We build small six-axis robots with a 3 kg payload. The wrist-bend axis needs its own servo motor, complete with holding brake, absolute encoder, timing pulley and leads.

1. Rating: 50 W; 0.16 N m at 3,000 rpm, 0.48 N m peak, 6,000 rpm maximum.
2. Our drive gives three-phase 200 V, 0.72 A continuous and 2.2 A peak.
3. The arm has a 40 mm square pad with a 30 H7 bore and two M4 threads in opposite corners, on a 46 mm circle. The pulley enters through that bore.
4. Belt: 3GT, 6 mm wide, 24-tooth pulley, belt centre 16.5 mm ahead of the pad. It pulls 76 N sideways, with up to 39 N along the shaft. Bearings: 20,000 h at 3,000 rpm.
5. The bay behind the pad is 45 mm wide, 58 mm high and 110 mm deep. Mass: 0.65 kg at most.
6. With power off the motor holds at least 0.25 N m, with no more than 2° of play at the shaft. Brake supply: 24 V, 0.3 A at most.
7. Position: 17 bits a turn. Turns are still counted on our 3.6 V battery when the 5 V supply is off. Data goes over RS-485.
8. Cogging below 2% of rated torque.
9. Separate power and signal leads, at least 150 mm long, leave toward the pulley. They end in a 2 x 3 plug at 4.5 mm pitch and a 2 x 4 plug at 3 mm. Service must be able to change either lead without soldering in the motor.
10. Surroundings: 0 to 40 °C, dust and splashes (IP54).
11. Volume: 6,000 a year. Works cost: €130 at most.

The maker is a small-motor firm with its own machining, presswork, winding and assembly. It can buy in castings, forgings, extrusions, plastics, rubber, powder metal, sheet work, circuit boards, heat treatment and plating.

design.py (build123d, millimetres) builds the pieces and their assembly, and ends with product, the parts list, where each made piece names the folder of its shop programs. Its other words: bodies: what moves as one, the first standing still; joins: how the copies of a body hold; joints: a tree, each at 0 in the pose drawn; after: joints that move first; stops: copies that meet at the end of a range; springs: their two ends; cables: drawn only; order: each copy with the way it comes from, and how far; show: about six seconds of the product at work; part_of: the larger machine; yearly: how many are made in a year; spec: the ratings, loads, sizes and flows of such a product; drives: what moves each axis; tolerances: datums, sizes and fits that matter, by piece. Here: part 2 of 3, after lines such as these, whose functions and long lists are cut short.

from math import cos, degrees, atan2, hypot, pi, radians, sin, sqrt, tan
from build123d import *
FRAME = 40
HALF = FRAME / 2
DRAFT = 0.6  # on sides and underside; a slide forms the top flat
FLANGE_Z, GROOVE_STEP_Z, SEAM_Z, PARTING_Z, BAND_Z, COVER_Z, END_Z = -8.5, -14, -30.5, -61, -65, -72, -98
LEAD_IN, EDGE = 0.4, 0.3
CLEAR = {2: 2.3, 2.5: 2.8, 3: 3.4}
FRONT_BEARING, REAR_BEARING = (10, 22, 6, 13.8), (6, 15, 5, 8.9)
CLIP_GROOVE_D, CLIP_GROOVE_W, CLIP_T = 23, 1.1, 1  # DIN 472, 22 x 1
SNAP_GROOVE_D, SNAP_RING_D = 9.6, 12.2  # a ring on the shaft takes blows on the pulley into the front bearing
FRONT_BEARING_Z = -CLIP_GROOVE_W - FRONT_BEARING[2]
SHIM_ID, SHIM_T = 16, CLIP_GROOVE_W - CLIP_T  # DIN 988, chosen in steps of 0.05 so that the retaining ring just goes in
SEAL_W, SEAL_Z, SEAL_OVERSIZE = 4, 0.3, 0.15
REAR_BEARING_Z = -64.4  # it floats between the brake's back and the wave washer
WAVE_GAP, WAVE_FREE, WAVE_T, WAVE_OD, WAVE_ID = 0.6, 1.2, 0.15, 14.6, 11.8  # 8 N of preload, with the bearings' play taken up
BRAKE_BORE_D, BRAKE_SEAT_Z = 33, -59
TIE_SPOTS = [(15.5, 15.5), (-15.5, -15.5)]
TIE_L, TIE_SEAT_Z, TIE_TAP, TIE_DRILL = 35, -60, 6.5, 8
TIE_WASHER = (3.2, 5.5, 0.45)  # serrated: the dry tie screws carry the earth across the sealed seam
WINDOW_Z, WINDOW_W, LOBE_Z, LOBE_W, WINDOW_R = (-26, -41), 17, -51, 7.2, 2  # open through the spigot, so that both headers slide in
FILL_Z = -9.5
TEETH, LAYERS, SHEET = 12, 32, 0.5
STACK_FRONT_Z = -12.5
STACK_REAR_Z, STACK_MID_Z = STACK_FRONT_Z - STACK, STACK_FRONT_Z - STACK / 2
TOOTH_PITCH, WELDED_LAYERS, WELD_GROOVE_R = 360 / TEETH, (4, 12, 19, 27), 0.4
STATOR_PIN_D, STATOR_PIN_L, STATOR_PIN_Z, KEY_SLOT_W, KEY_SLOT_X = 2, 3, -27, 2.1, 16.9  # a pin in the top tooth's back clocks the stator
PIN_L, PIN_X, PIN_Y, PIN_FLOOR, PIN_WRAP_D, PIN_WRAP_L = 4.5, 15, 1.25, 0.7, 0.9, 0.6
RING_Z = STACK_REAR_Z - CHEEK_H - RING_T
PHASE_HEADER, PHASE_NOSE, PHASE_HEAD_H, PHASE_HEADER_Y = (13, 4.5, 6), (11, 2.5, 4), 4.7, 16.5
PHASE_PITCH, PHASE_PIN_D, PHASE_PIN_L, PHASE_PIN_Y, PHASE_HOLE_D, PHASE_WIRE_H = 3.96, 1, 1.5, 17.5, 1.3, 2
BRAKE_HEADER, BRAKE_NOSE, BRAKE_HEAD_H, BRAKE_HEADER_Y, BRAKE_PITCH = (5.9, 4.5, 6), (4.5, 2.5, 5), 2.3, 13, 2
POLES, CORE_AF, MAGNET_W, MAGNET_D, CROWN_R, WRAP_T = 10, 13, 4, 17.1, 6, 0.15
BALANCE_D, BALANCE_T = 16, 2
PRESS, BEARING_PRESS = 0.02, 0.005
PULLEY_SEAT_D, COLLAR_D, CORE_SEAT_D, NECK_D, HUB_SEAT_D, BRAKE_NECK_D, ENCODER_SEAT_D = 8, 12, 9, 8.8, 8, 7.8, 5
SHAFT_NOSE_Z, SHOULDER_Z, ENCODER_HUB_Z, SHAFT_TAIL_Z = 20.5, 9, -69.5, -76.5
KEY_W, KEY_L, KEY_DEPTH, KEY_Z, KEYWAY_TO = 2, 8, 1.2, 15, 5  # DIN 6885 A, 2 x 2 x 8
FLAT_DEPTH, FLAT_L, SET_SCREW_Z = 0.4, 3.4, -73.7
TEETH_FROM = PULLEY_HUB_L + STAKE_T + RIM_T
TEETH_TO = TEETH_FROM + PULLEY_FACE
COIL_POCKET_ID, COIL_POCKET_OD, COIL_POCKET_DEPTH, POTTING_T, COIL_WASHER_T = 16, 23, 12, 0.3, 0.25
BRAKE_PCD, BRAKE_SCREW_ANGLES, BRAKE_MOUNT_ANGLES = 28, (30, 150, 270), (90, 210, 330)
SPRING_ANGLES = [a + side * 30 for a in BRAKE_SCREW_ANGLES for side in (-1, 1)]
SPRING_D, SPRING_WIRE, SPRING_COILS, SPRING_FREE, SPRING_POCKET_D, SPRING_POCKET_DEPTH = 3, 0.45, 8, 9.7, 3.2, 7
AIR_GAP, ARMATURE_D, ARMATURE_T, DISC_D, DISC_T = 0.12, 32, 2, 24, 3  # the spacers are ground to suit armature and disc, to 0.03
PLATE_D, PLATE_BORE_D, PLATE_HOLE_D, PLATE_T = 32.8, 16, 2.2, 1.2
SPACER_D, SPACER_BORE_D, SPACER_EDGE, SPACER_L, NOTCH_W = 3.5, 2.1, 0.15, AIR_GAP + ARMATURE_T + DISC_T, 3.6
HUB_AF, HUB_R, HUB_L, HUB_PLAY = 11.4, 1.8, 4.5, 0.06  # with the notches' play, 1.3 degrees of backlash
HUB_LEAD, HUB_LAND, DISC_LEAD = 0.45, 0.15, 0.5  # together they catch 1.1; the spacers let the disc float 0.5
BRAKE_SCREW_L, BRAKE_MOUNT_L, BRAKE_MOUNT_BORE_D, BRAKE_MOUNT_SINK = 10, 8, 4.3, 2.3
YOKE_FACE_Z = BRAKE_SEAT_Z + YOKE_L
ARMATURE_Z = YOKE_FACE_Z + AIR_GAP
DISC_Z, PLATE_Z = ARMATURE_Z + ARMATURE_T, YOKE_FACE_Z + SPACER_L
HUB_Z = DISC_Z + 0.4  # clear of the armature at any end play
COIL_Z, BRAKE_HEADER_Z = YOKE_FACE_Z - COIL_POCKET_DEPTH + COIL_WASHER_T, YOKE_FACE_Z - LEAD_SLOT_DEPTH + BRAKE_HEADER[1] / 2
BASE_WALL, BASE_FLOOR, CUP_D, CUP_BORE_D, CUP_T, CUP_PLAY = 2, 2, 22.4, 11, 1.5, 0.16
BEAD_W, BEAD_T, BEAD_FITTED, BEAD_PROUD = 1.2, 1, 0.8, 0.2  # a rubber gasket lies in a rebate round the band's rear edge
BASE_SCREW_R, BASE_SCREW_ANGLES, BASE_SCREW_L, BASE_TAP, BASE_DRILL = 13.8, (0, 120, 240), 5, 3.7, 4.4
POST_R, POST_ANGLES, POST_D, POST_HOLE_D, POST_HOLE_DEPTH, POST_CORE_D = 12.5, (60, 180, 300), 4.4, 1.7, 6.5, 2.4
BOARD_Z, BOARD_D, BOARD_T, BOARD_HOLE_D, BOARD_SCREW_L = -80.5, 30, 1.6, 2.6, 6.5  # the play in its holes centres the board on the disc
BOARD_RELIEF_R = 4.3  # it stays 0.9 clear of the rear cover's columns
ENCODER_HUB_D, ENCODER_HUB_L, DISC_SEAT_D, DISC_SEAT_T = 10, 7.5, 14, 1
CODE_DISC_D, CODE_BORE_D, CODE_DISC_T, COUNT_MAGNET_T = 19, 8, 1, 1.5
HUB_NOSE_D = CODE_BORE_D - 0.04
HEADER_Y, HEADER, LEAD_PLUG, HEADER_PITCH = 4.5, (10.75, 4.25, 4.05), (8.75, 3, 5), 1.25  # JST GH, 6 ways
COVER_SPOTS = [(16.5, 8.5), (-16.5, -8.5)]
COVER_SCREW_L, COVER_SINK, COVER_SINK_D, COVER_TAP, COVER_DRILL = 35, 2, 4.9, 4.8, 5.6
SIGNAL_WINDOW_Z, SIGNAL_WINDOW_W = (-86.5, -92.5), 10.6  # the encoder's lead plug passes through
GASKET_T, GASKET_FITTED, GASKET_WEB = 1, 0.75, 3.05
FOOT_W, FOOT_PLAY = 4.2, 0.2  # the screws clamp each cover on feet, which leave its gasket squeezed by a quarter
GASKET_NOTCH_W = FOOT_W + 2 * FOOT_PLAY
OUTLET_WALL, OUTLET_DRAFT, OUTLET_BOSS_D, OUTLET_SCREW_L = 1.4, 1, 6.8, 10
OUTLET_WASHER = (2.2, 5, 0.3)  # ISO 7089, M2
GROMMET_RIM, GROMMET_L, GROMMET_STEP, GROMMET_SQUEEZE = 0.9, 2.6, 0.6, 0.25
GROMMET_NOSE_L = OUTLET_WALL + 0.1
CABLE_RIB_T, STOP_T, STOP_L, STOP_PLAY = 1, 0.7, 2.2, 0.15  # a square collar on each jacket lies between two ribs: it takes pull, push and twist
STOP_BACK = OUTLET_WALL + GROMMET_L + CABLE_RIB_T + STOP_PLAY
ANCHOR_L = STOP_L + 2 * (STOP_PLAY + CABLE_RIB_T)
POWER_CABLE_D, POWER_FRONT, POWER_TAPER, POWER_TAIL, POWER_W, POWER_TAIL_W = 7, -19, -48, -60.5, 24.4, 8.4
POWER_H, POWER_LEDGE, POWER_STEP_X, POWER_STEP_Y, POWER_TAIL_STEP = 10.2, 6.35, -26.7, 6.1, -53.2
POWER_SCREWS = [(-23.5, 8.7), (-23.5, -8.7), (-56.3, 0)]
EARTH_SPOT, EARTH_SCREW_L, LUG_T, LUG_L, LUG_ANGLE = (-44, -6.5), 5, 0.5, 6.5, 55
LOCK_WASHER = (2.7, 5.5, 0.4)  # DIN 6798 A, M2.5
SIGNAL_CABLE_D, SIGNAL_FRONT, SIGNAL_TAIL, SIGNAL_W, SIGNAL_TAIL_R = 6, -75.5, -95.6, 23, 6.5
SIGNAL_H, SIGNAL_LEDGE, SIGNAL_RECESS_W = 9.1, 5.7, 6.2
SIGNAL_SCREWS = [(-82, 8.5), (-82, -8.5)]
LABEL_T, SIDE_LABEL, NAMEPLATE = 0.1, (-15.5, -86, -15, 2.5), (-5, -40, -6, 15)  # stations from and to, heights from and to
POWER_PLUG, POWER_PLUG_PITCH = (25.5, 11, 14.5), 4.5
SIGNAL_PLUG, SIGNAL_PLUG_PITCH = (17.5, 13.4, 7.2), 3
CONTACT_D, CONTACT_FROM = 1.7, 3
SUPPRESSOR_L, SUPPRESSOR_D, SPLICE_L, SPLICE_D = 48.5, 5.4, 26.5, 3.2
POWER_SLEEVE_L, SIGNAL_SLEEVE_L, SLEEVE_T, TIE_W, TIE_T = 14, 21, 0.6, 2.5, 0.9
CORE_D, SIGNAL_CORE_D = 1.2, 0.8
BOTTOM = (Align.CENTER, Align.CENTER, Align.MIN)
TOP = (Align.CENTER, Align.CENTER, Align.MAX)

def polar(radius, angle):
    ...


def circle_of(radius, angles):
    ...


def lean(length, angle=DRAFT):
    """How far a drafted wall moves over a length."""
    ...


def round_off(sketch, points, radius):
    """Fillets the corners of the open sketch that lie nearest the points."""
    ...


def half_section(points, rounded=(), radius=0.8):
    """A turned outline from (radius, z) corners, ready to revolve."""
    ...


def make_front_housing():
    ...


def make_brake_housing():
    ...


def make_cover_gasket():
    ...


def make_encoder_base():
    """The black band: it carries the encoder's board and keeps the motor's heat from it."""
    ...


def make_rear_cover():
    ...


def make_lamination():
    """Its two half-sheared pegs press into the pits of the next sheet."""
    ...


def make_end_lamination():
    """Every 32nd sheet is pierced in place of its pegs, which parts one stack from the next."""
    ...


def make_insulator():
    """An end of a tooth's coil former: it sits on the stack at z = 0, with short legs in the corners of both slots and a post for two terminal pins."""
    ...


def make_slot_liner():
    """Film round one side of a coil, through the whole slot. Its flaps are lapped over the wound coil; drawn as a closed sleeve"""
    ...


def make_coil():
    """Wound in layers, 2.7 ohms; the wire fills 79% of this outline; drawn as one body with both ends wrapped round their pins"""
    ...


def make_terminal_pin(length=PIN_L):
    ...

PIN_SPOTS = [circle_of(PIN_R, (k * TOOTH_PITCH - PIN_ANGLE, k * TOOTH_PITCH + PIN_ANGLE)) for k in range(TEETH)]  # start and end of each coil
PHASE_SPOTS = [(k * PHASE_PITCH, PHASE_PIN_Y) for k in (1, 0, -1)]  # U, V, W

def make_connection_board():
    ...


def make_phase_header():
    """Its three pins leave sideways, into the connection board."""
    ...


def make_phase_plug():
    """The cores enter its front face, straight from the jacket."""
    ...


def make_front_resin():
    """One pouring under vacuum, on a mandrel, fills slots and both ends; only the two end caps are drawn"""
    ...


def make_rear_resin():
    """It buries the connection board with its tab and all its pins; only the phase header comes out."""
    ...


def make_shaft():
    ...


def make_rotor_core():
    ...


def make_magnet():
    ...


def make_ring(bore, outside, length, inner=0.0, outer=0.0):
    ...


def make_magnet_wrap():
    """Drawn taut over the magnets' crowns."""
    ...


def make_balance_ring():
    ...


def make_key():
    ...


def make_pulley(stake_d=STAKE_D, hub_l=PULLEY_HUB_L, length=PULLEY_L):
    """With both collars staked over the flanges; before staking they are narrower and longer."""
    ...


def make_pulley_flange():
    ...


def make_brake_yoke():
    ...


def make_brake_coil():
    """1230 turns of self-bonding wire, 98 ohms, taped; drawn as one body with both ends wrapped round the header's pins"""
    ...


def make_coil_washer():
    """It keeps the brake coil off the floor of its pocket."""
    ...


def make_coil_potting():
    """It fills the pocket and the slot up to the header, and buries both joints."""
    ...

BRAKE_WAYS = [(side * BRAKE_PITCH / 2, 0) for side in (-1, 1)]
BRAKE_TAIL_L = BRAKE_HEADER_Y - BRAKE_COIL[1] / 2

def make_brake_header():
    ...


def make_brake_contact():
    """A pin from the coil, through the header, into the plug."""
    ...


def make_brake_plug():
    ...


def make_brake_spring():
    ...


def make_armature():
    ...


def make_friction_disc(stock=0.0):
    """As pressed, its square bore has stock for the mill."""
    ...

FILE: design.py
def make_fixed_plate():
    with BuildPart() as plate:
        with BuildSketch():
            Circle(PLATE_D / 2)
            Circle(PLATE_BORE_D / 2, mode=Mode.SUBTRACT)
            with Locations(circle_of(BRAKE_PCD / 2, BRAKE_SCREW_ANGLES)):
                Circle(PLATE_HOLE_D / 2, mode=Mode.SUBTRACT)
        extrude(amount=PLATE_T)
    return plate.part


def make_brake_spacer():
    return make_ring(SPACER_BORE_D, SPACER_D, SPACER_L, outer=SPACER_EDGE)


def hub_outline():
    with BuildSketch() as outline:
        RectangleRounded(HUB_AF, HUB_AF, HUB_R)
    return outline.sketch


def hub_body():
    """The end that meets the disc is a lead-in, with a land for the punch."""
    with BuildPart() as body:
        with BuildSketch(Plane.XY.offset(HUB_LEAD)):
            add(hub_outline())
        extrude(amount=HUB_L - HUB_LEAD)
        with BuildSketch(Plane.XY.offset(HUB_LEAD)):
            RectangleRounded(HUB_AF - 2 * HUB_LAND, HUB_AF - 2 * HUB_LAND, HUB_R - HUB_LAND)
        extrude(amount=HUB_LEAD, dir=(0, 0, -1), taper=45)
    return body.part


def make_brake_hub():
    with BuildPart() as hub:
        add(hub_body())
        Hole(HUB_SEAT_D / 2)
        chamfer(hub.edges().filter_by(GeomType.CIRCLE).group_by(SortBy.RADIUS)[-1].sort_by(Axis.Z)[-1], EDGE)
    return hub.part


# ================================================================ Encoder
def make_encoder_hub():
    """z runs from the shaft's shoulder to the rear."""
    bore, body, seat, nose = ENCODER_SEAT_D / 2, ENCODER_HUB_D / 2, DISC_SEAT_D / 2, HUB_NOSE_D / 2
    end = ENCODER_HUB_L + CODE_DISC_T
    with BuildPart() as hub:
        revolve(half_section([(bore + EDGE / 2, 0), (body - EDGE, 0), (body, EDGE), (body, ENCODER_HUB_L - DISC_SEAT_T), (seat, ENCODER_HUB_L - DISC_SEAT_T),
                              (seat, ENCODER_HUB_L), (nose, ENCODER_HUB_L), (nose, end - EDGE), (nose - EDGE, end), (bore, end), (bore, EDGE / 2)]), Axis.Z)
        with Locations(Location((0, 0, ENCODER_HUB_Z - SET_SCREW_Z), (0, 90, 0))):
            Cylinder(2 / 2, ENCODER_HUB_D, align=BOTTOM, mode=Mode.SUBTRACT)
    return hub.part


def make_code_disc():
    return make_ring(CODE_BORE_D, CODE_DISC_D, CODE_DISC_T)


def make_counting_magnet():
    with BuildPart() as magnet:
        Cylinder((ENCODER_SEAT_D - 0.05) / 2, COUNT_MAGNET_T, align=BOTTOM)
    return magnet.part


def encoder_outline():
    """Seen from the rear, with a relief at each column of the cover."""
    with BuildSketch() as outline:
        Circle(BOARD_D / 2)
        with Locations([(x, -y) for x, y in COVER_SPOTS]):
            Circle(BOARD_RELIEF_R, mode=Mode.SUBTRACT)
    return outline.sketch


def make_encoder_board():
    with BuildPart() as board:
        extrude(encoder_outline(), amount=BOARD_T)
        with Locations(circle_of(POST_R, POST_ANGLES)):
            Hole(BOARD_HOLE_D / 2)
    return board.part


def make_encoder_header():
    with BuildPart() as header:
        Box(*HEADER, align=BOTTOM)
        with Locations((0, 0, 1)):
            Box(*LEAD_PLUG, align=BOTTOM, mode=Mode.SUBTRACT)
            with Locations((0, LEAD_PLUG[1] / 2)):  # keyway
                Box(3, 0.8, LEAD_PLUG[2], align=BOTTOM, mode=Mode.SUBTRACT)
    return header.part


def make_encoder_lead_plug():
    with BuildPart() as plug:
        Box(LEAD_PLUG[0] + 2 * PRESS, *LEAD_PLUG[1:], align=BOTTOM)
        with Locations((0, LEAD_PLUG[1] / 2)):
            Box(3, 0.8, LEAD_PLUG[2], align=BOTTOM)
    return plug.part


# ================================================================ Cable outlets
def power_outline(inset=0.0, radius=1.5):
    slope = atan2((POWER_W - POWER_TAIL_W) / 2, POWER_TAPER - POWER_TAIL)
    shift = inset * tan(slope / 2)
    side = [(POWER_FRONT - inset, POWER_W / 2 - inset), (POWER_TAPER + shift, POWER_W / 2 - inset),
            (POWER_TAIL + inset, POWER_TAIL_W / 2 - inset * tan(pi / 4 - slope / 2))]
    with BuildSketch() as outline:
        Polygon(*side, *[(x, -y) for x, y in side[::-1]], align=None)
        fillet(outline.vertices(), radius)
    return outline.sketch


def signal_outline(inset=0.0, radius=1.6):
    with BuildSketch() as outline:
        with Locations(((SIGNAL_FRONT + SIGNAL_TAIL) / 2, 0)):
            Rectangle(SIGNAL_FRONT - SIGNAL_TAIL - 2 * inset, SIGNAL_W - 2 * inset)
        round_off(outline, [(SIGNAL_TAIL, -HALF), (SIGNAL_TAIL, HALF)], SIGNAL_TAIL_R - inset)
        round_off(outline, [(SIGNAL_FRONT, -HALF), (SIGNAL_FRONT, HALF)], radius)
    return outline.sketch


def power_ledges(grow=0.0):
    """What is taken off the power cover for its three screw heads."""
    with BuildPart() as ledges:
        with BuildSketch(Plane.XY.offset(POWER_LEDGE - grow)):
            with Locations([(POWER_STEP_X + HALF / 2, side * (POWER_STEP_Y + HALF / 2)) for side in (-1, 1)]):
                RectangleRounded(HALF + 2 * grow, HALF + 2 * grow, 2.6 + grow)
            with Locations((POWER_TAIL_STEP - HALF / 2, 0)):
                Rectangle(HALF + 2 * grow, FRAME)
        extrude(amount=POWER_H, taper=-OUTLET_DRAFT)
    return ledges.part


def signal_ledges(grow=0.0):
    with BuildPart() as ledges:
        with BuildSketch(Plane.XY.offset(SIGNAL_LEDGE - grow)):
            with Locations([(x, y + 4 * y / abs(y)) for x, y in SIGNAL_SCREWS]):
                SlotCenterToCenter(8, SIGNAL_RECESS_W + 2 * grow, rotation=90)
        extrude(amount=SIGNAL_H, taper=-OUTLET_DRAFT)
    return ledges.part


def outlet_skin(outline, ledges, height, edge_r):
    with BuildPart() as skin:
        extrude(outline(), amount=height, taper=OUTLET_DRAFT)
        fillet(skin.edges().group_by(Axis.Z)[-1], edge_r)
        add(ledges(), mode=Mode.SUBTRACT)
    return skin.part


def power_cover_skin():
    return outlet_skin(power_outline, power_ledges, POWER_H, 0.6)


def signal_cover_skin():
    return outlet_skin(signal_outline, signal_ledges, SIGNAL_H, 1.2)


def arch(radius, centre, x):
    """A cable's notch across X: round on top, open below, with draft."""
    with BuildSketch(Plane.YZ.offset(x)) as notch:
        with BuildLine():
            foot = radius + lean(centre, OUTLET_DRAFT)
            Polyline((-radius, centre), (-foot, 0), (foot, 0), (radius, centre))
            ThreePointArc((radius, centre), (0, centre + radius), (-radius, centre))
        make_face()
    return notch.sketch


def cable_height(cable_d):
    return cable_d / 2 + GROMMET_RIM


def screw_slots(screws, width):
    """From each screw beside the cable out past the cover's edge."""
    with BuildSketch() as slots:
        with Locations([(x, y + 3 * y / abs(y)) for x, y in screws if y]):
            SlotCenterToCenter(6, width, rotation=90)
    return slots.sketch


def cover_feet(outline, screws):
    """They stand in the gasket's notches; the tail screw stands inside its opening, and takes sealant under its head."""
    with BuildSketch() as feet:
        for x, y in screws:
            if not y:
                with Locations((x, y)):
                    Circle(FOOT_W / 2)
                add(outline(GASKET_WEB + FOOT_PLAY, 1), mode=Mode.INTERSECT)
        add(screw_slots(screws, FOOT_W))
        add(outline(), mode=Mode.INTERSECT)
    return feet.sketch


def outlet_cover(skin, outline, ledges, height, front, screws, cable_d):
    """A shell with a boss for each screw; its front wall and a rib shut in the grommet, and a pocket behind that rib keys the cable's collar."""
    centre, rib_x = cable_height(cable_d), front - OUTLET_WALL - GROMMET_L
    with BuildPart() as room:
        extrude(outline(OUTLET_WALL, 0.8), amount=height - OUTLET_WALL, taper=OUTLET_DRAFT)
        add(ledges(OUTLET_WALL), mode=Mode.SUBTRACT)
        for x, y in screws:  # each boss is one with the wall next to it
            with BuildSketch():
                with Locations((x, y + 2 * y / abs(y)) if y else (x - 2, y)):
                    SlotCenterToCenter(4, OUTLET_BOSS_D, rotation=90 if y else 0)
                if y and front - x < 6:
                    with Locations((x + 2, y + 2 * y / abs(y))):
                        Rectangle(4, 4 + OUTLET_BOSS_D)
            extrude(amount=height, taper=-OUTLET_DRAFT, mode=Mode.SUBTRACT)
        with BuildSketch():
            with Locations((rib_x, 0)):
                Rectangle(ANCHOR_L, 2 * abs(screws[0][1]), align=(Align.MAX, Align.CENTER))
        extrude(amount=height, taper=-DRAFT, mode=Mode.SUBTRACT)
        with BuildSketch():
            with Locations((rib_x - ANCHOR_L / 2, 0)):
                Rectangle(STOP_L + 2 * STOP_PLAY, cable_d + 2 * (STOP_T + STOP_PLAY))
        extrude(amount=height - OUTLET_WALL, taper=DRAFT)
    with BuildPart() as cover:
        add(skin)
        add(room.part, mode=Mode.SUBTRACT)
        extrude(cover_feet(outline, screws), amount=GASKET_FITTED, dir=(0, 0, -1), taper=OUTLET_DRAFT)
        extrude(arch(centre, centre, front + 1), amount=OUTLET_WALL + 1.3, dir=(-1, 0, 0), mode=Mode.SUBTRACT)
        extrude(arch(cable_d / 2 + 0.1, centre, rib_x + 0.3), amount=ANCHOR_L + 0.6, dir=(-1, 0, 0), mode=Mode.SUBTRACT)
        with Locations(screws):
            Hole(CLEAR[2] / 2)
    return cover.part


def make_power_cover():
    return outlet_cover(power_cover_skin(), power_outline, power_ledges, POWER_H, POWER_FRONT, POWER_SCREWS, POWER_CABLE_D)


def make_signal_cover():
    return outlet_cover(signal_cover_skin(), signal_outline, signal_ledges, SIGNAL_H, SIGNAL_FRONT, SIGNAL_SCREWS, SIGNAL_CABLE_D)


def grommet(cable_d):
    """Its nose fills the cover's notch; z runs along the cable from the cover's front face inward."""
    centre = cable_height(cable_d)
    nose, block = centre + GROMMET_SQUEEZE, centre + GROMMET_STEP
    with BuildPart() as bush:
        with BuildSketch():
            Circle(nose)
            Rectangle(2 * nose, nose, align=(Align.CENTER, Align.MAX))
        extrude(amount=GROMMET_NOSE_L)
        with BuildSketch(Plane.XY.offset(GROMMET_NOSE_L)) as flange:
            with Locations((0, -nose)):
                Rectangle(2 * block, 2 * nose + 0.05, align=(Align.CENTER, Align.MIN))
            fillet(flange.vertices().group_by(Axis.Y)[-1], 2)
        extrude(amount=GROMMET_L - 0.1)
        Hole(cable_d / 2)
    return bush.part


def make_power_grommet():
    return grommet(POWER_CABLE_D)


def make_signal_grommet():
    return grommet(SIGNAL_CABLE_D)


def gasket_outline(outline, screws):
    """A cover's outline, notched for the screws beside the cable."""
    with BuildSketch() as gasket:
        add(outline())
        add(screw_slots(screws, GASKET_NOTCH_W), mode=Mode.SUBTRACT)
    return gasket.sketch


def make_power_gasket():
    with BuildPart() as gasket:
        extrude(gasket_outline(power_outline, POWER_SCREWS), amount=GASKET_T)
        with BuildSketch() as opening:
            add(power_outline(GASKET_WEB, 1))
            with Locations((POWER_SCREWS[0][0] - GASKET_NOTCH_W / 2 - GASKET_WEB, 0)):
                Rectangle(FRAME, FRAME, align=(Align.MIN, Align.CENTER), mode=Mode.SUBTRACT)
            fillet(opening.vertices().group_by(Axis.X)[-1], 1)
        extrude(amount=GASKET_T, mode=Mode.SUBTRACT)
    return gasket.part


def make_signal_gasket():
    with BuildPart() as gasket:
        extrude(gasket_outline(signal_outline, SIGNAL_SCREWS), amount=GASKET_T)
        with BuildSketch():
            with Locations((sum(SIGNAL_WINDOW_Z) / 2, 0)):
                RectangleRounded(SIGNAL_WINDOW_Z[0] - SIGNAL_WINDOW_Z[1], SIGNAL_WINDOW_W, WINDOW_R)
        extrude(amount=GASKET_T, mode=Mode.SUBTRACT)
    return gasket.part


def label(size, side):
    """A blank film that follows the draft of a side face."""
    first, last, low, high = size
    widest = [(0, HALF), (SEAM_Z, HALF - lean(SEAM_Z)), (PARTING_Z, HALF), (COVER_Z, HALF), (END_Z, HALF - lean(END_Z - COVER_Z))]
    with BuildPart() as film:
        with BuildSketch(Plane.XZ.offset(-high)):
            Polygon(*[(side * (x + LABEL_T), z) for z, x in widest][::side], *[(side * x, z) for z, x in widest][::-side], align=None)
        extrude(amount=high - low, dir=(0, -1, 0))
        with BuildSketch(Plane.YZ):
            with Locations(((low + high) / 2, (first + last) / 2)):
                RectangleRounded(high - low, first - last, 0.6)
        extrude(amount=FRAME, both=True, mode=Mode.INTERSECT)
    return film.part


def make_side_label():
    return label(SIDE_LABEL, -1)


def make_nameplate():
    return label(NAMEPLATE, 1)


# ================================================================ Bought parts
def make_cap_screw(size, length):
    head_d, key = {2: (3.8, 1.5), 2.5: (4.5, 2), 3: (5.5, 2.5)}[size]
    with BuildPart() as screw:
        Cylinder(head_d / 2, size, align=BOTTOM)
        Cylinder(size / 2, length, align=TOP)
        with BuildSketch(Plane.XY.offset(size)):
            RegularPolygon(key / 2, 6, major_radius=False)
        extrude(amount=-0.55 * size, mode=Mode.SUBTRACT)
    return screw.part


def make_pan_screw(size, length):
    head_d, head_h = {2: (4, 1.6), 2.2: (4.2, 1.8), 2.5: (5, 2.1)}[size]
    with BuildPart() as screw:
        Cylinder(head_d / 2, head_h, align=BOTTOM)
        fillet(screw.edges().sort_by(Axis.Z)[-1], 0.55 * head_h)
        Cylinder(size / 2, length, align=TOP)
        with BuildSketch(Plane.XY.offset(head_h)):
            Rectangle(size * 1.1, size / 4)
            Rectangle(size / 4, size * 1.1)
        extrude(amount=-0.6 * head_h, mode=Mode.SUBTRACT)
    return screw.part


def make_set_screw(size, length):
    with BuildPart() as screw:
        Cylinder(size / 2, length, align=TOP)
        chamfer(screw.edges().sort_by(Axis.Z)[0], size / 8)
        with BuildSketch():
            RegularPolygon(size / 4, 6, major_radius=False)
        extrude(amount=-1.2, mode=Mode.SUBTRACT)
    return screw.part


def make_inner_ring(bearing):
    bore, _, width, ring = bearing
    return make_ring(bore, ring, width)


def make_outer_ring(bearing):
    _, outside, width, ring = bearing
    return make_ring(ring + 0.2, outside, width, outer=EDGE)


def make_retaining_ring():
    with BuildPart() as ring:
        with BuildSketch():
            Circle(CLIP_GROOVE_D / 2)
            with Locations((0, 0.6)):
                Circle(CLIP_GROOVE_D / 2 - 1.9, mode=Mode.SUBTRACT)
            with Locations(circle_of(9.2, (68, 112))):
                Circle(1.7)
                Circle(0.75, mode=Mode.SUBTRACT)
            Rectangle(4, FRAME, align=(Align.CENTER, Align.MIN), mode=Mode.SUBTRACT)
        extrude(amount=CLIP_T)
    return ring.part


def make_bearing_shim():
    return make_ring(SHIM_ID, FRONT_BEARING[1], SHIM_T)


def make_shaft_seal():
    lip, case = FRONT_BEARING[0] / 2 - 0.1, (FRONT_BEARING[1] + SEAL_OVERSIZE) / 2
    with BuildPart() as seal:
        revolve(half_section([(case - EDGE, 0), (case, EDGE), (case, SEAL_W), (lip + 0.4, SEAL_W), (lip + 0.6, 2.6), (lip, 1.3), (lip + 0.8, 0.5),
                              (lip + 1.9, 0.5), (lip + 1.9, SEAL_W - 1.2), (case - 1.2, SEAL_W - 1.2), (case - 1.2, 0)]), Axis.Z)
    return seal.part


def make_wave_washer():
    """Three waves, drawn at their free height."""
    rise = (WAVE_FREE - WAVE_T) / 2
    edges = [Edge.make_spline([Vector(*polar(d / 2, a), rise * cos(radians(3 * a)) - WAVE_T / 2) for a in range(0, 360, 15)], periodic=True) for d in (WAVE_ID, WAVE_OD)]
    with BuildPart() as washer:
        add(Solid.extrude(Face.make_surface_from_curves(*edges), (0, 0, WAVE_T)))
    return washer.part


def cable_stop(cable_d):
    with BuildPart() as collar:
        with BuildSketch():
            RectangleRounded(cable_d + 2 * STOP_T, cable_d + 2 * STOP_T, EDGE)
            Circle(cable_d / 2, mode=Mode.SUBTRACT)
        extrude(amount=STOP_L)
    return collar.part


def make_power_cable_stop():
    return cable_stop(POWER_CABLE_D)


def make_signal_cable_stop():
    return cable_stop(SIGNAL_CABLE_D)


def make_snap_ring():
    """Without lugs, so that it turns clear of the housing's ring."""
    with BuildPart() as ring:
        with BuildSketch():
            Circle(SNAP_RING_D / 2)
            Circle(SNAP_GROOVE_D / 2, mode=Mode.SUBTRACT)
            Rectangle(2, FRAME, align=(Align.CENTER, Align.MIN), mode=Mode.SUBTRACT)
        extrude(amount=CLIP_T)
    return ring.part


def make_stator_pin():
    with BuildPart() as pin:
        Cylinder(STATOR_PIN_D / 2, STATOR_PIN_L, align=BOTTOM)
        chamfer(pin.edges().filter_by(GeomType.CIRCLE), 0.2)
    return pin.part


def make_tie_washer():
    """Its teeth pressed flat"""
    return make_ring(*TIE_WASHER)


def make_outlet_washer():
    return make_ring(*OUTLET_WASHER)

def make_lock_washer():
    """Its teeth pressed flat"""
    return make_ring(*LOCK_WASHER)


def make_earth_lug():
    with BuildPart() as lug:
        with BuildSketch():
            Circle(2.6)
            Rectangle(LUG_L, 2, align=(Align.MIN, Align.CENTER))
            Circle(2.7 / 2, mode=Mode.SUBTRACT)
        extrude(amount=LUG_T)
        with Locations(Location((LUG_L, 0, 1.2), (0, 90, 0))):
            Cylinder(1.1, 3, align=TOP)
    return lug.part


POWER_WAYS = [(side * POWER_PLUG_PITCH / 2, row * POWER_PLUG_PITCH) for row in (-1, 0, 1) for side in (-1, 1)]
SIGNAL_WAYS = [((k - 1.5) * SIGNAL_PLUG_PITCH, side * SIGNAL_PLUG_PITCH / 2) for side in (-1, 1) for k in range(4)]


def plug_body(size, ways, pitch):
    """A housing along X from its wire end, with a socket and a wire entry for each way."""
    with BuildPart() as body:
        Box(*size, align=(Align.MIN, Align.CENTER, Align.CENTER))
        fillet(body.edges().filter_by(Axis.X), 0.4)
        for x, depth in ((0, CONTACT_FROM), (size[0], -size[0] / 2.4)):
            with BuildSketch(Plane.YZ.offset(x)):
                with Locations(ways):
                    Rectangle(0.84 * pitch, 0.84 * pitch)
            extrude(amount=depth, mode=Mode.SUBTRACT)
        with BuildSketch(Plane.YZ):
            with Locations(ways):
                Circle(CONTACT_D / 2)
        extrude(amount=size[0], mode=Mode.SUBTRACT)
    return body.part


def make_power_plug():
    length, width, height = POWER_PLUG
    with BuildPart() as plug:
        add(plug_body(POWER_PLUG, POWER_WAYS, POWER_PLUG_PITCH))
        with BuildSketch(Plane.YZ):  # guards beside the latch, and wings opposite
            with Locations([(side * (width / 2 - 0.2), height / 2 + 0.6) for side in (-1, 1)]):
                Rectangle(1.6, 2.8)
            with Locations([(side * (width / 2 + 0.4), -height / 2 + 0.6) for side in (-1, 1)]):
                Rectangle(1.8, 1.2)
        extrude(amount=12.5)
        with BuildSketch(Plane.XZ.shift_origin((0, 0, height / 2))):  # rocking latch
            Polygon((3, 1.2), (14, 1.2), (14, -0.2), (16, -0.2), (16, 1.2), (20.5, 1.2), (20.5, 0.3), (22, 0.9), (22, 2),
                    (16.5, 2.6), (15.8, 3.3), (14.8, 3.3), (14.2, 2.4), (3, 2.4), align=None)
        extrude(amount=2.8, both=True)
        with BuildSketch():  # panel catches
            for side in (-1, 1):
                Polygon(*[(length - 4, side * (width / 2 - 0.2)), (length, side * (width / 2 - 0.2)), (length - 4, side * (width / 2 + 1))][::side], align=None)
        extrude(amount=1, both=True)
    return plug.part


def make_signal_plug():
    length, width, height = SIGNAL_PLUG
    with BuildPart() as plug:
        add(plug_body(SIGNAL_PLUG, SIGNAL_WAYS, SIGNAL_PLUG_PITCH))
        with BuildSketch(Plane.YZ):  # four grip ribs
            with Locations([(y * (width / 2 + 0.4), z * (height / 2 - 0.6)) for y in (-1, 1) for z in (-1, 1)]):
                Rectangle(1.6, 1.2)
        extrude(amount=8.5)
        with BuildSketch(Plane.XZ.shift_origin((0, 0, -height / 2))):  # catch for the socket's latch
            Polygon((length - 3.6, 0.2), (length - 3.6, -1.3), (length - 2.6, -1.3), (length - 0.6, 0.2), align=None)
        extrude(amount=0.9, both=True)
        with Locations([(2.6, side * 4.2, height / 2) for side in (-1, 1)]):
            Box(1, 0.8, 0.8)
    return plug.part


def make_contact(plug):
    """Crimp barrel and pin, along Z."""
    with BuildPart() as contact:
        Cylinder((CONTACT_D + PRESS) / 2, plug[0] * 0.55 - CONTACT_FROM, align=BOTTOM)
        Cylinder(CONTACT_D / 4, plug[0] - CONTACT_FROM - 2, align=BOTTOM)
    return contact.part


def make_suppressor():
    """A varistor and its leads in heat-shrink, pinched shut at the far end."""
    d = SUPPRESSOR_D
    with BuildPart() as sleeve:
        for z, wide, thick in ((0, 0.9 * d, 0.7 * d), (8, d, 0.8 * d), (26, 1.1 * d, d), (31, 0.8 * d, 0.75 * d), (40, 0.7 * d, 0.65 * d),
                               (42.5, 0.85 * d, 0.6 * d), (44, 1.4 * d, 0.55 * d), (47, 1.45 * d, 0.45 * d), (SUPPRESSOR_L, 1.1 * d, 0.25 * d)):
            with BuildSketch(Plane.XY.offset(z)):
                Ellipse(wide / 2, thick / 2)
        loft(ruled=True)
    return sleeve.part


SPLICE_SLEEVE_L, SPLICE_CAP_L = 10.3, 5


def make_splice_sleeve():
    return make_ring(SPLICE_D - 0.6, SPLICE_D, SPLICE_SLEEVE_L)


def make_splice_boot():
    return make_ring(SPLICE_D - 0.6, SPLICE_D + 0.2, SPLICE_L - SPLICE_SLEEVE_L - SPLICE_CAP_L, outer=0.2)


def make_splice():
    with BuildPart() as splice:
        Cylinder(SPLICE_D / 2 - 0.3, SPLICE_L, align=BOTTOM)
        with Locations((0, 0, SPLICE_L)):
            Cylinder(SPLICE_D / 2, SPLICE_CAP_L, align=TOP)
    return splice.part


def make_power_sleeve():
    return make_ring(POWER_CABLE_D, POWER_CABLE_D + 2 * SLEEVE_T, POWER_SLEEVE_L, outer=0.2)


def make_signal_sleeve():
    a, t, end = SIGNAL_CABLE_D / 2, SLEEVE_T, SIGNAL_SLEEVE_L
    with BuildPart() as sleeve:
        revolve(half_section([(a, 0), (a + t, 0), (a + t + 0.2, end - 7), (a - 0.3, end - 4.5), (a - 0.4, end), (a - 1, end), (a - 1, end - 4.5), (a, end - 7.5)]), Axis.Z)
    return sleeve.part


SPLICE_SPOTS = circle_of((POWER_CABLE_D + SPLICE_D) / 2 + SLEEVE_T, (104, 68))  # beside each other on the power cable's sleeve


def make_cable_tie():
    with BuildPart() as tie:
        for grow, mode in ((TIE_T, Mode.ADD), (0, Mode.SUBTRACT)):
            with BuildSketch() as loop:
                Circle(POWER_CABLE_D / 2 + SLEEVE_T + grow)
                with Locations(SPLICE_SPOTS):
                    Circle(SPLICE_D / 2 + grow)
                make_hull(loop.edges())
                if grow:
                    with Locations((-POWER_CABLE_D / 2 - SLEEVE_T - 1.9, 3)):
                        RectangleRounded(3.6, 4.2, 0.6)
            extrude(amount=TIE_W / 2, both=True, mode=mode)
    return tie.part


# ================================================================ Places
AXIS = Plane(origin=(0, 0, HALF), x_dir=(0, 1, 0), z_dir=(1, 0, 0)).location
GASKET_TOP = FRAME + GASKET_FITTED
POWER_Z, SIGNAL_Z = GASKET_TOP + cable_height(POWER_CABLE_D), GASKET_TOP + cable_height(SIGNAL_CABLE_D)


def at(station, angle=0, spot=(0, 0), rearward=False):
    """A place on the shaft's axis, or beside it; rearward turns the piece end for end."""
    return AXIS * Location((*spot, station)) * Rotation(0, 0, angle) * Rotation(180 * rearward, 0, 0)


def lying(origin, heading, roll=0, rise=0):
    """A place beside the motor: X heads that many degrees from +x and rises, and the piece is rolled about it."""
    return Location(origin) * Rotation(0, 0, heading) * Rotation(0, -rise, 0) * Rotation(roll, 0, 0)


def along(start, toward):
    """A place whose Z runs from one point toward another, with Y upward."""
    way = Vector(toward) - Vector(start)
    return Plane(origin=start, x_dir=Vector(0, 0, 1).cross(way), z_dir=way).location


POWER_PLUG_AT = lying((54.2, -102.9, 10.7), -99, -33, -4)
SIGNAL_PLUG_AT = lying((13, -110.2, 6.45), 37, 26, 17)
POWER_END, POWER_SLEEVE_FROM = (61.6, -66.8, 5.1), (64.1, -53, 5.1)
POWER_SLEEVE_AT = along(POWER_END, POWER_SLEEVE_FROM)
TIE_AT = POWER_SLEEVE_AT * Location((0, 0, 8.5))
SIGNAL_SLEEVE_FROM, SIGNAL_END = (-24.4, -110.5, 3.8), (-8.3, -124, 3.8)
SIGNAL_SLEEVE_AT = along(SIGNAL_SLEEVE_FROM, SIGNAL_END)
SUPPRESSOR_AT = along((50.3, -73, 2.8), (62, -26, 2.8))
SPLICES_AT = [POWER_SLEEVE_AT * Location((*spot, 7)) for spot in SPLICE_SPOTS]
ON_PLUG = Plane.YZ.location
PHASE_HEADER_AT = lying((RING_Z - PHASE_HEADER[1] / 2, 0, HALF + PHASE_HEADER_Y), 90)
BRAKE_HEADER_AT = lying((BRAKE_HEADER_Z, 0, HALF + BRAKE_HEADER_Y), 90)
PHASE_PLUG_AT, BRAKE_PLUG_AT = PHASE_HEADER_AT * Location((0, 0, PHASE_HEADER[2])), BRAKE_HEADER_AT * Location((0, 0, BRAKE_HEADER[2]))

if __name__ == "__main__":
    lamination, insulator, coil, magnet = make_lamination(), make_insulator(), make_coil(), make_magnet()
    end_lamination, slot_liner, terminal_pin = make_end_lamination(), make_slot_liner(), make_terminal_pin()
    tie_washer, outlet_washer, brake_contact = make_tie_washer(), make_outlet_washer(), make_brake_contact()
    balance_ring, flange, spring, spacer = make_balance_ring(), make_pulley_flange(), make_brake_spring(), make_brake_spacer()
    tie_screw, cover_screw = make_cap_screw(3, TIE_L), make_cap_screw(2.5, COVER_SCREW_L)
    brake_screw, mount_screw, base_screw = (make_cap_screw(2, length) for length in (BRAKE_SCREW_L, BRAKE_MOUNT_L, BASE_SCREW_L))
    board_screw, outlet_screw = make_pan_screw(2.2, BOARD_SCREW_L), make_pan_screw(2, OUTLET_SCREW_L)
    power_contact, signal_contact, splice, boot = make_contact(POWER_PLUG), make_contact(SIGNAL_PLUG), make_splice(), make_splice_boot()
    teeth = [k * TOOTH_PITCH for k in range(TEETH)]
    brake_spots = circle_of(BRAKE_PCD / 2, BRAKE_SCREW_ANGLES)
    outlet_seats = [(*s, GASKET_TOP + POWER_LEDGE) for s in POWER_SCREWS] + [(*s, GASKET_TOP + SIGNAL_LEDGE) for s in SIGNAL_SCREWS]
    assembly = Compound(children=[
        at(0) * make_front_housing(),  # Front housing-1
        at(0) * make_brake_housing(),  # Brake housing-1
        at(0) * make_encoder_base(),  # Encoder base-1
        at(0) * make_rear_cover(),  # Rear cover-1
        at(COVER_Z + BEAD_FITTED - BEAD_T) * make_cover_gasket(),  # Cover gasket-1
        *[at(TIE_SEAT_Z, spot=s, rearward=True) * tie_washer for s in TIE_SPOTS],  # Tie washer
        *[at(TIE_SEAT_Z - TIE_WASHER[2], spot=s, rearward=True) * tie_screw for s in TIE_SPOTS],  # Tie screw
        *[at(END_Z + COVER_SINK, spot=s, rearward=True) * cover_screw for s in COVER_SPOTS],  # Cover screw
        Location((FILL_Z, 0, FRAME)) * make_set_screw(3, 3),  # Fill plug-1
        *[at(STACK_REAR_Z + k * SHEET, a) * lamination for a in teeth for k in range(LAYERS - 1)],  # Lamination
        *[at(STACK_FRONT_Z - SHEET, a) * end_lamination for a in teeth],  # End lamination
        Location((STATOR_PIN_Z, 0, FRAME - STATOR_PIN_L)) * make_stator_pin(),  # Stator pin-1
        *[at(z, a, rearward=z == STACK_REAR_Z) * insulator for a in teeth for z in (STACK_FRONT_Z, STACK_REAR_Z)],  # Insulator
        *[at(STACK_MID_Z, a, rearward=turned) * slot_liner for a in teeth for turned in (False, True)],  # Slot liner
        *[at(STACK_REAR_Z - PIN_FLOOR, spot=s, rearward=True) * terminal_pin for pair in PIN_SPOTS for s in pair],  # Terminal pin
        *[at(STACK_MID_Z, a, rearward=True) * coil for a in teeth],  # Coil
        at(RING_Z) * make_connection_board(),  # Connection board-1
        PHASE_HEADER_AT * make_phase_header(),  # Phase header-1
        PHASE_PLUG_AT * make_phase_plug(),  # Phase plug-1
        at(0) * make_front_resin(),  # Front resin-1
        at(0) * make_rear_resin(),  # Rear resin-1
        at(0) * make_shaft(),  # Shaft-1
        at(STACK_REAR_Z) * make_rotor_core(),  # Rotor core-1
        *[at(STACK_REAR_Z, k * 360 / POLES) * magnet for k in range(POLES)],  # Magnet
        at(STACK_REAR_Z) * make_magnet_wrap(),  # Magnet wrap-1
        *[at(z) * balance_ring for z in (STACK_FRONT_Z, STACK_REAR_Z - BALANCE_T)],  # Balance ring
        at(FRONT_BEARING_Z) * make_inner_ring(FRONT_BEARING),  # Front bearing inner ring-1
        at(FRONT_BEARING_Z) * make_outer_ring(FRONT_BEARING),  # Front bearing outer ring-1
        at(-CLIP_GROOVE_W) * make_bearing_shim(),  # Bearing shim-1
        at(-CLIP_T) * make_retaining_ring(),  # Retaining ring-1
        at(-CLIP_GROOVE_W) * make_snap_ring(),  # Snap ring-1
        at(SEAL_Z) * make_shaft_seal(),  # Shaft seal-1
        at(REAR_BEARING_Z) * make_inner_ring(REAR_BEARING),  # Rear bearing inner ring-1
        at(REAR_BEARING_Z) * make_outer_ring(REAR_BEARING),  # Rear bearing outer ring-1
        at(REAR_BEARING_Z - WAVE_GAP / 2) * make_wave_washer(),  # Wave washer-1
        at(KEY_Z, spot=(PULLEY_SEAT_D / 2 - KEY_DEPTH, 0)) * make_key(),  # Key-1
        at(SHOULDER_Z) * make_pulley(),  # Pulley-1
        at(SHOULDER_Z + TEETH_FROM, rearward=True) * flange,  # Pulley flange-1
        at(SHOULDER_Z + TEETH_TO) * flange,  # Pulley flange-2
        at(BRAKE_SEAT_Z) * make_brake_yoke(),  # Brake yoke-1
        at(COIL_Z - COIL_WASHER_T) * make_coil_washer(),  # Coil washer-1
        at(COIL_Z) * make_brake_coil(),  # Brake coil-1
        at(COIL_Z) * make_coil_potting(),  # Coil potting-1
        BRAKE_HEADER_AT * make_brake_header(),  # Brake header-1
        *[BRAKE_HEADER_AT * Location((*way, -BRAKE_TAIL_L)) * brake_contact for way in BRAKE_WAYS],  # Brake contact
        BRAKE_PLUG_AT * make_brake_plug(),  # Brake plug-1
        *[at(YOKE_FACE_Z - SPRING_POCKET_DEPTH, spot=s) * spring for s in circle_of(BRAKE_PCD / 2, SPRING_ANGLES)],  # Brake spring
        at(ARMATURE_Z) * make_armature(),  # Armature-1
        at(DISC_Z) * make_friction_disc(),  # Friction disc-1
        at(HUB_Z) * make_brake_hub(),  # Brake hub-1
        at(PLATE_Z) * make_fixed_plate(),  # Fixed plate-1
        *[at(YOKE_FACE_Z, spot=s) * spacer for s in brake_spots],  # Brake spacer
        *[at(PLATE_Z + PLATE_T, spot=s) * brake_screw for s in brake_spots],  # Brake screw
        *[at(BAND_Z + BRAKE_MOUNT_SINK, spot=s, rearward=True) * mount_screw for s in circle_of(BRAKE_PCD / 2, BRAKE_MOUNT_ANGLES)],  # Yoke screw
        *[at(BAND_Z - BASE_FLOOR, spot=s, rearward=True) * base_screw for s in circle_of(BASE_SCREW_R, BASE_SCREW_ANGLES)],  # Base screw
        at(ENCODER_HUB_Z, rearward=True) * make_encoder_hub(),  # Encoder hub-1
        at(SET_SCREW_Z, spot=(ENCODER_SEAT_D / 2 - FLAT_DEPTH + 3, 0)) * Rotation(0, 90, 0) * make_set_screw(2, 3),  # Hub set screw-1
        at(ENCODER_HUB_Z - ENCODER_HUB_L, rearward=True) * make_code_disc(),  # Code disc-1
        at(SHAFT_TAIL_Z, rearward=True) * make_counting_magnet(),  # Counting magnet-1
        at(BOARD_Z, rearward=True) * make_encoder_board(),  # Encoder board-1
        *[at(BOARD_Z - BOARD_T, spot=s, rearward=True) * board_screw for s in circle_of(POST_R, POST_ANGLES)],  # Board screw
        at(BOARD_Z - BOARD_T, spot=(0, HEADER_Y), rearward=True) * make_encoder_header(),  # Encoder header-1
        at(BOARD_Z - BOARD_T - 1, spot=(0, HEADER_Y), rearward=True) * make_encoder_lead_plug(),  # Encoder lead plug-1
        Location((0, 0, FRAME)) * make_power_gasket(),  # Power gasket-1
        Location((0, 0, FRAME)) * make_signal_gasket(),  # Signal gasket-1
        along((POWER_FRONT, 0, POWER_Z), (END_Z, 0, POWER_Z)) * make_power_grommet(),  # Power grommet-1
        along((SIGNAL_FRONT, 0, SIGNAL_Z), (END_Z, 0, SIGNAL_Z)) * make_signal_grommet(),  # Signal grommet-1
        along((POWER_FRONT - STOP_BACK, 0, POWER_Z), (END_Z, 0, POWER_Z)) * make_power_cable_stop(),  # Power cable stop-1
        along((SIGNAL_FRONT - STOP_BACK, 0, SIGNAL_Z), (END_Z, 0, SIGNAL_Z)) * make_signal_cable_stop(),  # Signal cable stop-1
        Location((0, 0, GASKET_TOP)) * make_power_cover(),  # Power cover-1
        Location((0, 0, GASKET_TOP)) * make_signal_cover(),  # Signal cover-1
        *[Location(seat) * outlet_washer for seat in outlet_seats],  # Outlet washer
        *[Location(seat) * Location((0, 0, OUTLET_WASHER[2])) * outlet_screw for seat in outlet_seats],  # Outlet screw
        lying((*EARTH_SPOT, FRAME), LUG_ANGLE) * make_earth_lug(),  # Earth lug-1
        Location((*EARTH_SPOT, FRAME + LUG_T)) * make_lock_washer(),  # Lock washer-1
        Location((*EARTH_SPOT, FRAME + LUG_T + LOCK_WASHER[2])) * make_pan_screw(2.5, EARTH_SCREW_L),  # Earth screw-1
        at(0) * make_side_label(),  # Side label-1
        at(0) * make_nameplate(),  # Nameplate-1
        POWER_PLUG_AT * make_power_plug(),  # Power plug-1
        *[POWER_PLUG_AT * ON_PLUG * Location((*way, CONTACT_FROM)) * power_contact for way in POWER_WAYS],  # Power contact
        SIGNAL_PLUG_AT * make_signal_plug(),  # Signal plug-1
        *[SIGNAL_PLUG_AT * ON_PLUG * Location((*way, CONTACT_FROM)) * signal_contact for way in SIGNAL_WAYS[:7]],  # Signal contact
        SUPPRESSOR_AT * make_suppressor(),  # Surge suppressor-1
        *[place * splice for place in SPLICES_AT],  # Splice
        SPLICES_AT[0] * make_splice_sleeve(),  # Red splice sleeve-1
        SPLICES_AT[1] * make_splice_sleeve(),  # Black splice sleeve-1
        *[place * Location((0, 0, SPLICE_SLEEVE_L)) * boot for place in SPLICES_AT],  # Splice boot
        POWER_SLEEVE_AT * make_power_sleeve(),  # Power cable sleeve-1
        SIGNAL_SLEEVE_AT * make_signal_sleeve(),  # Signal cable sleeve-1
        TIE_AT * make_cable_tie(),  # Cable tie-1
    ])


# ================================================================ Cables
def spot(place, x=0.0, y=0.0, z=0.0):
    return tuple((place * Location((x, y, z))).position)


def heading(place, way):
    return tuple(Vector(spot(place, *way)) - place.position)


def cable(d, colour, *points):
    """Each point is a place, or a place and a direction."""
    through = [["frame", *map(list, p)] if isinstance(p[0], tuple) else ["frame", list(p)] for p in points]
    return {"d": d, "finish": colour + " plastic", "through": through}


AHEAD, BACK, UP, DOWN = (1, 0, 0), (-1, 0, 0), (0, 0, 1), (0, 0, -1)
POWER_JACKET_X, SIGNAL_JACKET_X = (front - OUTLET_WALL - GROMMET_L - ANCHOR_L - 0.5 for front in (POWER_FRONT, SIGNAL_FRONT))
OVER_PLUG_Z = HALF + PHASE_HEADER_Y + PHASE_HEADER[2] + PHASE_HEAD_H + CORE_D * 0.6
# The encoder's service loop, against the rear cover's end: (x, y, z, heading from +y toward +z)
SERVICE_LOOP = [(-92.8, 0, 15, -90), (-92.8, 5, 10, 0), (-92.8, 10, 15, 90), (-92.8, 9.5, 22, 105), (-91.5, 4, 29.5, 130), (-89.8, 0, 37.5, 90)]
DOWN_POWER_TAIL, DOWN_SIGNAL_TAIL = heading(POWER_SLEEVE_AT, (0, 0, -1)), heading(SIGNAL_SLEEVE_AT, UP)
UP_POWER_TAIL = heading(POWER_SLEEVE_AT, UP)


def to_plug(place, way):
    """A lead's last run, straight into its contact."""
    return [(spot(place, x, *way), heading(place, AHEAD)) for x in (-1, CONTACT_FROM)]


def from_jacket(x, y):
    return spot(POWER_SLEEVE_AT, x, y), DOWN_POWER_TAIL


def phase_lead(colour, across):
    """From its way in the phase plug into the jacket."""
    x, y, z = spot(PHASE_PLUG_AT, across, 0, PHASE_WIRE_H)
    return cable(CORE_D, colour, ((x, y, z), AHEAD), ((RING_Z, y, z), AHEAD), ((POWER_JACKET_X, 0.65 * y, z), AHEAD))


def over_phase_plug(y):
    """The last run of a brake or earth core."""
    return ((RING_Z - PHASE_HEADER[1], y, OVER_PLUG_Z), AHEAD), ((RING_Z, y, OVER_PLUG_Z), AHEAD), ((POWER_JACKET_X, 0.8 * y, POWER_Z + 1.8), AHEAD)


def brake_lead(colour, across):
    x, y, z = spot(BRAKE_PLUG_AT, across)
    return cable(CORE_D, colour, ((x, y, z), UP), ((x, y, OVER_PLUG_Z - 5), UP), ((x + 5, y, OVER_PLUG_Z), AHEAD), *over_phase_plug(y))


def earth_lead():
    """Its loop makes it the last core to come taut."""
    lug = lying((*EARTH_SPOT, FRAME), LUG_ANGLE)
    return cable(CORE_D, EARTH, (spot(lug, LUG_L, 0, 1.2), heading(lug, AHEAD)), ((-39.2, 3, 41.3), (0, 1, 0)), ((-44, 8, 41.6), BACK),
                 ((-48.2, 5.2, 44.8), (0, -0.65, 0.76)), ((-44, 2.4, OVER_PLUG_Z), AHEAD), *over_phase_plug(2.4))


def encoder_lead(colour, k):
    """65 long, so that its plug is seated while the rear cover stands 35 behind it."""
    y, z, x = (k - 2.5) * HEADER_PITCH, HALF + HEADER_Y, BOARD_Z - BOARD_T - 1 - LEAD_PLUG[2]
    ahead, aside = polar(0.9, (90, 150, 30, 210, 330, 270)[k])
    loop = [((u + ahead, v + polar(aside, way - 90)[0], w + polar(aside, way - 90)[1]), (0, *polar(1, way))) for u, v, w, way in SERVICE_LOOP]
    return cable(SIGNAL_CORE_D, colour, ((x, y, z), BACK), ((x - 4 + ahead, 0.7 * y, z - 4), DOWN), *loop,
                 ((SERVICE_LOOP[-1][0] + ahead, aside, SIGNAL_Z - 4), UP), ((SIGNAL_JACKET_X, aside, SIGNAL_Z - ahead), AHEAD))


RED, BLACK, WHITE, BLUE, EARTH, ORANGE, SKY = "#c0281e", "black", "white", "#1c2f8f", "#5d8a2c", "#d9622b", "#4aa3d8"
SIGNAL_COLOURS = (ORANGE, BLACK, WHITE, WHITE, RED, SKY, BLACK)  # battery, 0 V, data minus, battery return, 5 V, data plus, shield

# Supply rails, all from the robot's controller, which is left out. It has the fuses and limits the motor's current and heat;
# its stop circuit cuts the first two rails, and the brake closes:
#   motor    drive, 200 V three-phase, 0.72 A rated, 2.2 A peak: power plug - red, white, blue 0.3 mm2 cores - phase plug and header - connection board - terminal pins - coils
#   brake    24 V, 0.25 A: power plug (varistor across it) - splices - red and black cores - brake plug and header - brake coil
#   earth    power plug - green and yellow core - lug on the brake housing - tie screws - front housing - stator iron
#   encoder  5 V, 0.1 A, battery 3.6 V and RS-485 data: signal plug - three pairs - header on the encoder board; the shield ends at the plug
cables = [
    cable(POWER_CABLE_D, BLACK, ((POWER_JACKET_X, 0, POWER_Z), AHEAD), ((POWER_FRONT + 1, 0, POWER_Z), AHEAD), (-4.8, 3.4, 44.4), (15.8, 14.2, 39.5),
          (39, 20.2, 30), (60.3, 8.2, 19), (69.3, -21, 8), (67.6, -37, 5.4), (POWER_SLEEVE_FROM, DOWN_POWER_TAIL), (POWER_END, DOWN_POWER_TAIL)),
    cable(SIGNAL_CABLE_D, BLACK, ((SIGNAL_JACKET_X, 0, SIGNAL_Z), AHEAD), ((SIGNAL_FRONT, 0, SIGNAL_Z), AHEAD), ((-61.2, -12.2, 44), (0.5, -0.87, -0.1)),
          (-54.6, -25.5, 39.3), (-47.7, -49.4, 24), (-42.5, -76.8, 11), (-35.5, -96, 5.5), (SIGNAL_SLEEVE_FROM, DOWN_SIGNAL_TAIL),
          (spot(SIGNAL_SLEEVE_AT, z=SIGNAL_SLEEVE_L - 8), DOWN_SIGNAL_TAIL)),
    # Inside the motor
    *[phase_lead(colour, across) for colour, (across, _) in zip((RED, WHITE, BLUE), PHASE_SPOTS)],
    brake_lead(RED, BRAKE_PITCH / 2), brake_lead(BLACK, -BRAKE_PITCH / 2), earth_lead(),
    *[encoder_lead(colour, k) for k, colour in enumerate(SIGNAL_COLOURS[:6])],
    # Tail of the power cable: phases and earth
    *[cable(CORE_D + 0.3, colour, from_jacket(*start), *to_plug(POWER_PLUG_AT, POWER_WAYS[way]))
      for colour, start, way in ((RED, (-1.5, 0.5), 5), (WHITE, (0, -1.5), 1), (BLUE, (1.5, 0.8), 2), (EARTH, (0, 1.5), 3))],
    # The brake cores loop back to their splices, from which a lead runs to the plug
    cable(CORE_D, RED, from_jacket(-1.5, -1.3), (60, -85, 2.5), ((59.3, -94.5, 3), (0, -1, 0.1)), ((63.5, -99, 4.5), (1, 0, 0.2)), ((67.8, -92.5, 6.5), (0, 1, 0.1)),
          (66, -78, 9), (spot(SPLICES_AT[0], -0.5), UP_POWER_TAIL)),
    cable(CORE_D, BLACK, from_jacket(1.5, -1.3), (55.5, -84, 2), ((52.5, -93, 1.5), (-0.4, -0.9, 0)), ((47.2, -96, 1.5), (-0.95, 0.3, 0)), ((45.4, -90, 2.5), (0.35, 0.9, 0.15)),
          (54, -77.8, 7.5), (spot(SPLICES_AT[1], 0.5), UP_POWER_TAIL)),
    cable(CORE_D + 0.3, RED, (spot(SPLICES_AT[0], 0.5), DOWN_POWER_TAIL), (60.2, -76, 12), *to_plug(POWER_PLUG_AT, POWER_WAYS[4])),
    cable(CORE_D + 0.3, BLACK, (spot(SPLICES_AT[1], -0.5), DOWN_POWER_TAIL), (57.8, -76, 10), *to_plug(POWER_PLUG_AT, POWER_WAYS[0])),
    # The varistor shares the brake's two contacts
    cable(CORE_D, RED, (spot(SUPPRESSOR_AT, -1), heading(SUPPRESSOR_AT, (0, 0, -1))), (50.2, -83, 9), (52.6, -92, 13.5), *to_plug(POWER_PLUG_AT, POWER_WAYS[4])),
    cable(CORE_D, BLACK, (spot(SUPPRESSOR_AT, 1), heading(SUPPRESSOR_AT, (0, 0, -1))), (48.5, -81, 5), (49.6, -90, 7.5), *to_plug(POWER_PLUG_AT, POWER_WAYS[0])),
    # Tail of the signal cable
    *[cable(SIGNAL_CORE_D + 0.2, colour, *[(spot(SIGNAL_SLEEVE_AT, *polar(1.2, 52 * k), z), DOWN_SIGNAL_TAIL) for z in (SIGNAL_SLEEVE_L - 8, SIGNAL_SLEEVE_L - 2)],
            (spot(SIGNAL_SLEEVE_AT, 3.6 + polar(1.1, 52 * k)[0], polar(1.1, 52 * k)[1], SIGNAL_SLEEVE_L + 3), (0.8, 0.6, 0.05)), *to_plug(SIGNAL_PLUG_AT, SIGNAL_WAYS[k]))
      for k, colour in enumerate(SIGNAL_COLOURS)],
]


# ================================================================ Product
def copies(name, count, first=1):
    return [f"{name}-{k}" for k in range(first, first + count)]


def made(name, material, finish, **more):
    return {name: {"folder": name.lower().replace(" ", "_"), "material": material, "finish": finish, **more}}


def bought(name, sold_as, finish=None, material=None, grams=None, **more):
    given = {"finish": finish, "material": material, "grams": grams}
    return {name: {"bought": sold_as, **{k: v for k, v in given.items() if v}, **more}}


def put(names, way=None, travel=40, **more):
    names = [names] if isinstance(names, str) else names
    return {"put": names, **({"from": list(way), "travel": travel} if way else {}), **more}


def stack(tooth):
    return [*copies("Lamination", LAYERS - 1, tooth * (LAYERS - 1) + 1), f"End lamination-{tooth + 1}"]


def wound_tooth(k):
    """The sheets interlock under the blanking punch: a stack leaves the die as one piece."""
    return {"group": f"tooth {k + 1}", "steps": [
        put(stack(k)[0]), *[put(sheet, AHEAD, 5) for sheet in stack(k)[1:]],
        put(f"Insulator-{2 * k + 1}", AHEAD, 12), put(f"Insulator-{2 * k + 2}", BACK, 12), put(copies("Terminal pin", 2, 2 * k + 1), BACK, 6),
        *[put(f"Slot liner-{2 * k + n}", (0, *polar(1, k * TOOTH_PITCH + side)), 6) for n, side in ((1, 90), (2, -90))],
        put(f"Coil-{k + 1}", in_place="wound")]}

def with_washer(kind, k, way):
    """A screw comes with its washer on."""
    return {"group": f"{kind.lower()} screw {k}", "steps": [put(f"{kind} screw-{k}"), put(f"{kind} washer-{k}", way, 40)]}


def seat_band(d, station):
    """A ground seat of the shaft, held about its drawn size."""
    return {"at": [-d / 2, 0, station], "size": "js5"}


def bore_band(d, station):
    """A housing's bearing bore; its play sets how true the code disc runs."""
    return {"at": [0, -d / 2, station], "size": "JS6"}


def face_band(x, y, station):
    """A face that sets the rear bearing's float or its preload."""
    return {"at": [x, y, station], "place": 0.05}


CASTING, MOULDING = "#a9a8a5 aluminium", "#1d1d1f plastic"
ROTOR = ["Shaft-1", "Rotor core-1", *copies("Magnet", POLES), "Magnet wrap-1", *copies("Balance ring", 2), "Front bearing inner ring-1",
         "Snap ring-1", "Rear bearing inner ring-1", "Key-1", "Pulley-1", *copies("Pulley flange", 2), "Brake hub-1", "Friction disc-1", "Encoder hub-1",
         "Hub set screw-1", "Code disc-1", "Counting magnet-1"]
RELEASED = {"brake": AIR_GAP}

product = {
    "name": "Servo motor with brake, encoder and timing pulley",
    "yearly": 6000,
    "part_of": "wrist drive of an ABB IRB 120 robot",
    "pieces": {
        **made("Front housing", "aluminium A380", CASTING),
        **made("Brake housing", "aluminium A380", CASTING),
        **made("Encoder base", "PBT-GF30 V0", MOULDING),
        **made("Rear cover", "aluminium A380", CASTING),
        **made("Lamination", "electrical steel M400-50A", "steel"),
        **made("End lamination", "electrical steel M400-50A", "steel"),
        **made("Insulator", "PBT-GF30 V0", "#e8e2cf plastic"),  # the winding runs at about 115 C
        **made("Connection board", "FR4", "green plastic"),
        **made("Shaft", "alloy steel 42CrMo4", "steel"),
        **made("Rotor core", "sintered steel", "steel"),
        **made("Balance ring", "brass C360", "brass"),
        **made("Pulley", "case-hardening steel 16MnCr5", "blackened steel", set=True),
        **made("Pulley flange", "steel DC01", "blackened steel"),
        **made("Brake yoke", "mild steel S235", "zinc steel"),
        **made("Coil washer", "PET", "white plastic"),
        **made("Brake spring", "spring steel", "steel"),
        **made("Armature", "steel DC01", "blackened steel"),
        **made("Friction disc", "bakelite", "#5b4630 plastic"),  # a phenolic friction compound
        **made("Fixed plate", "steel DC01", "blackened steel"),
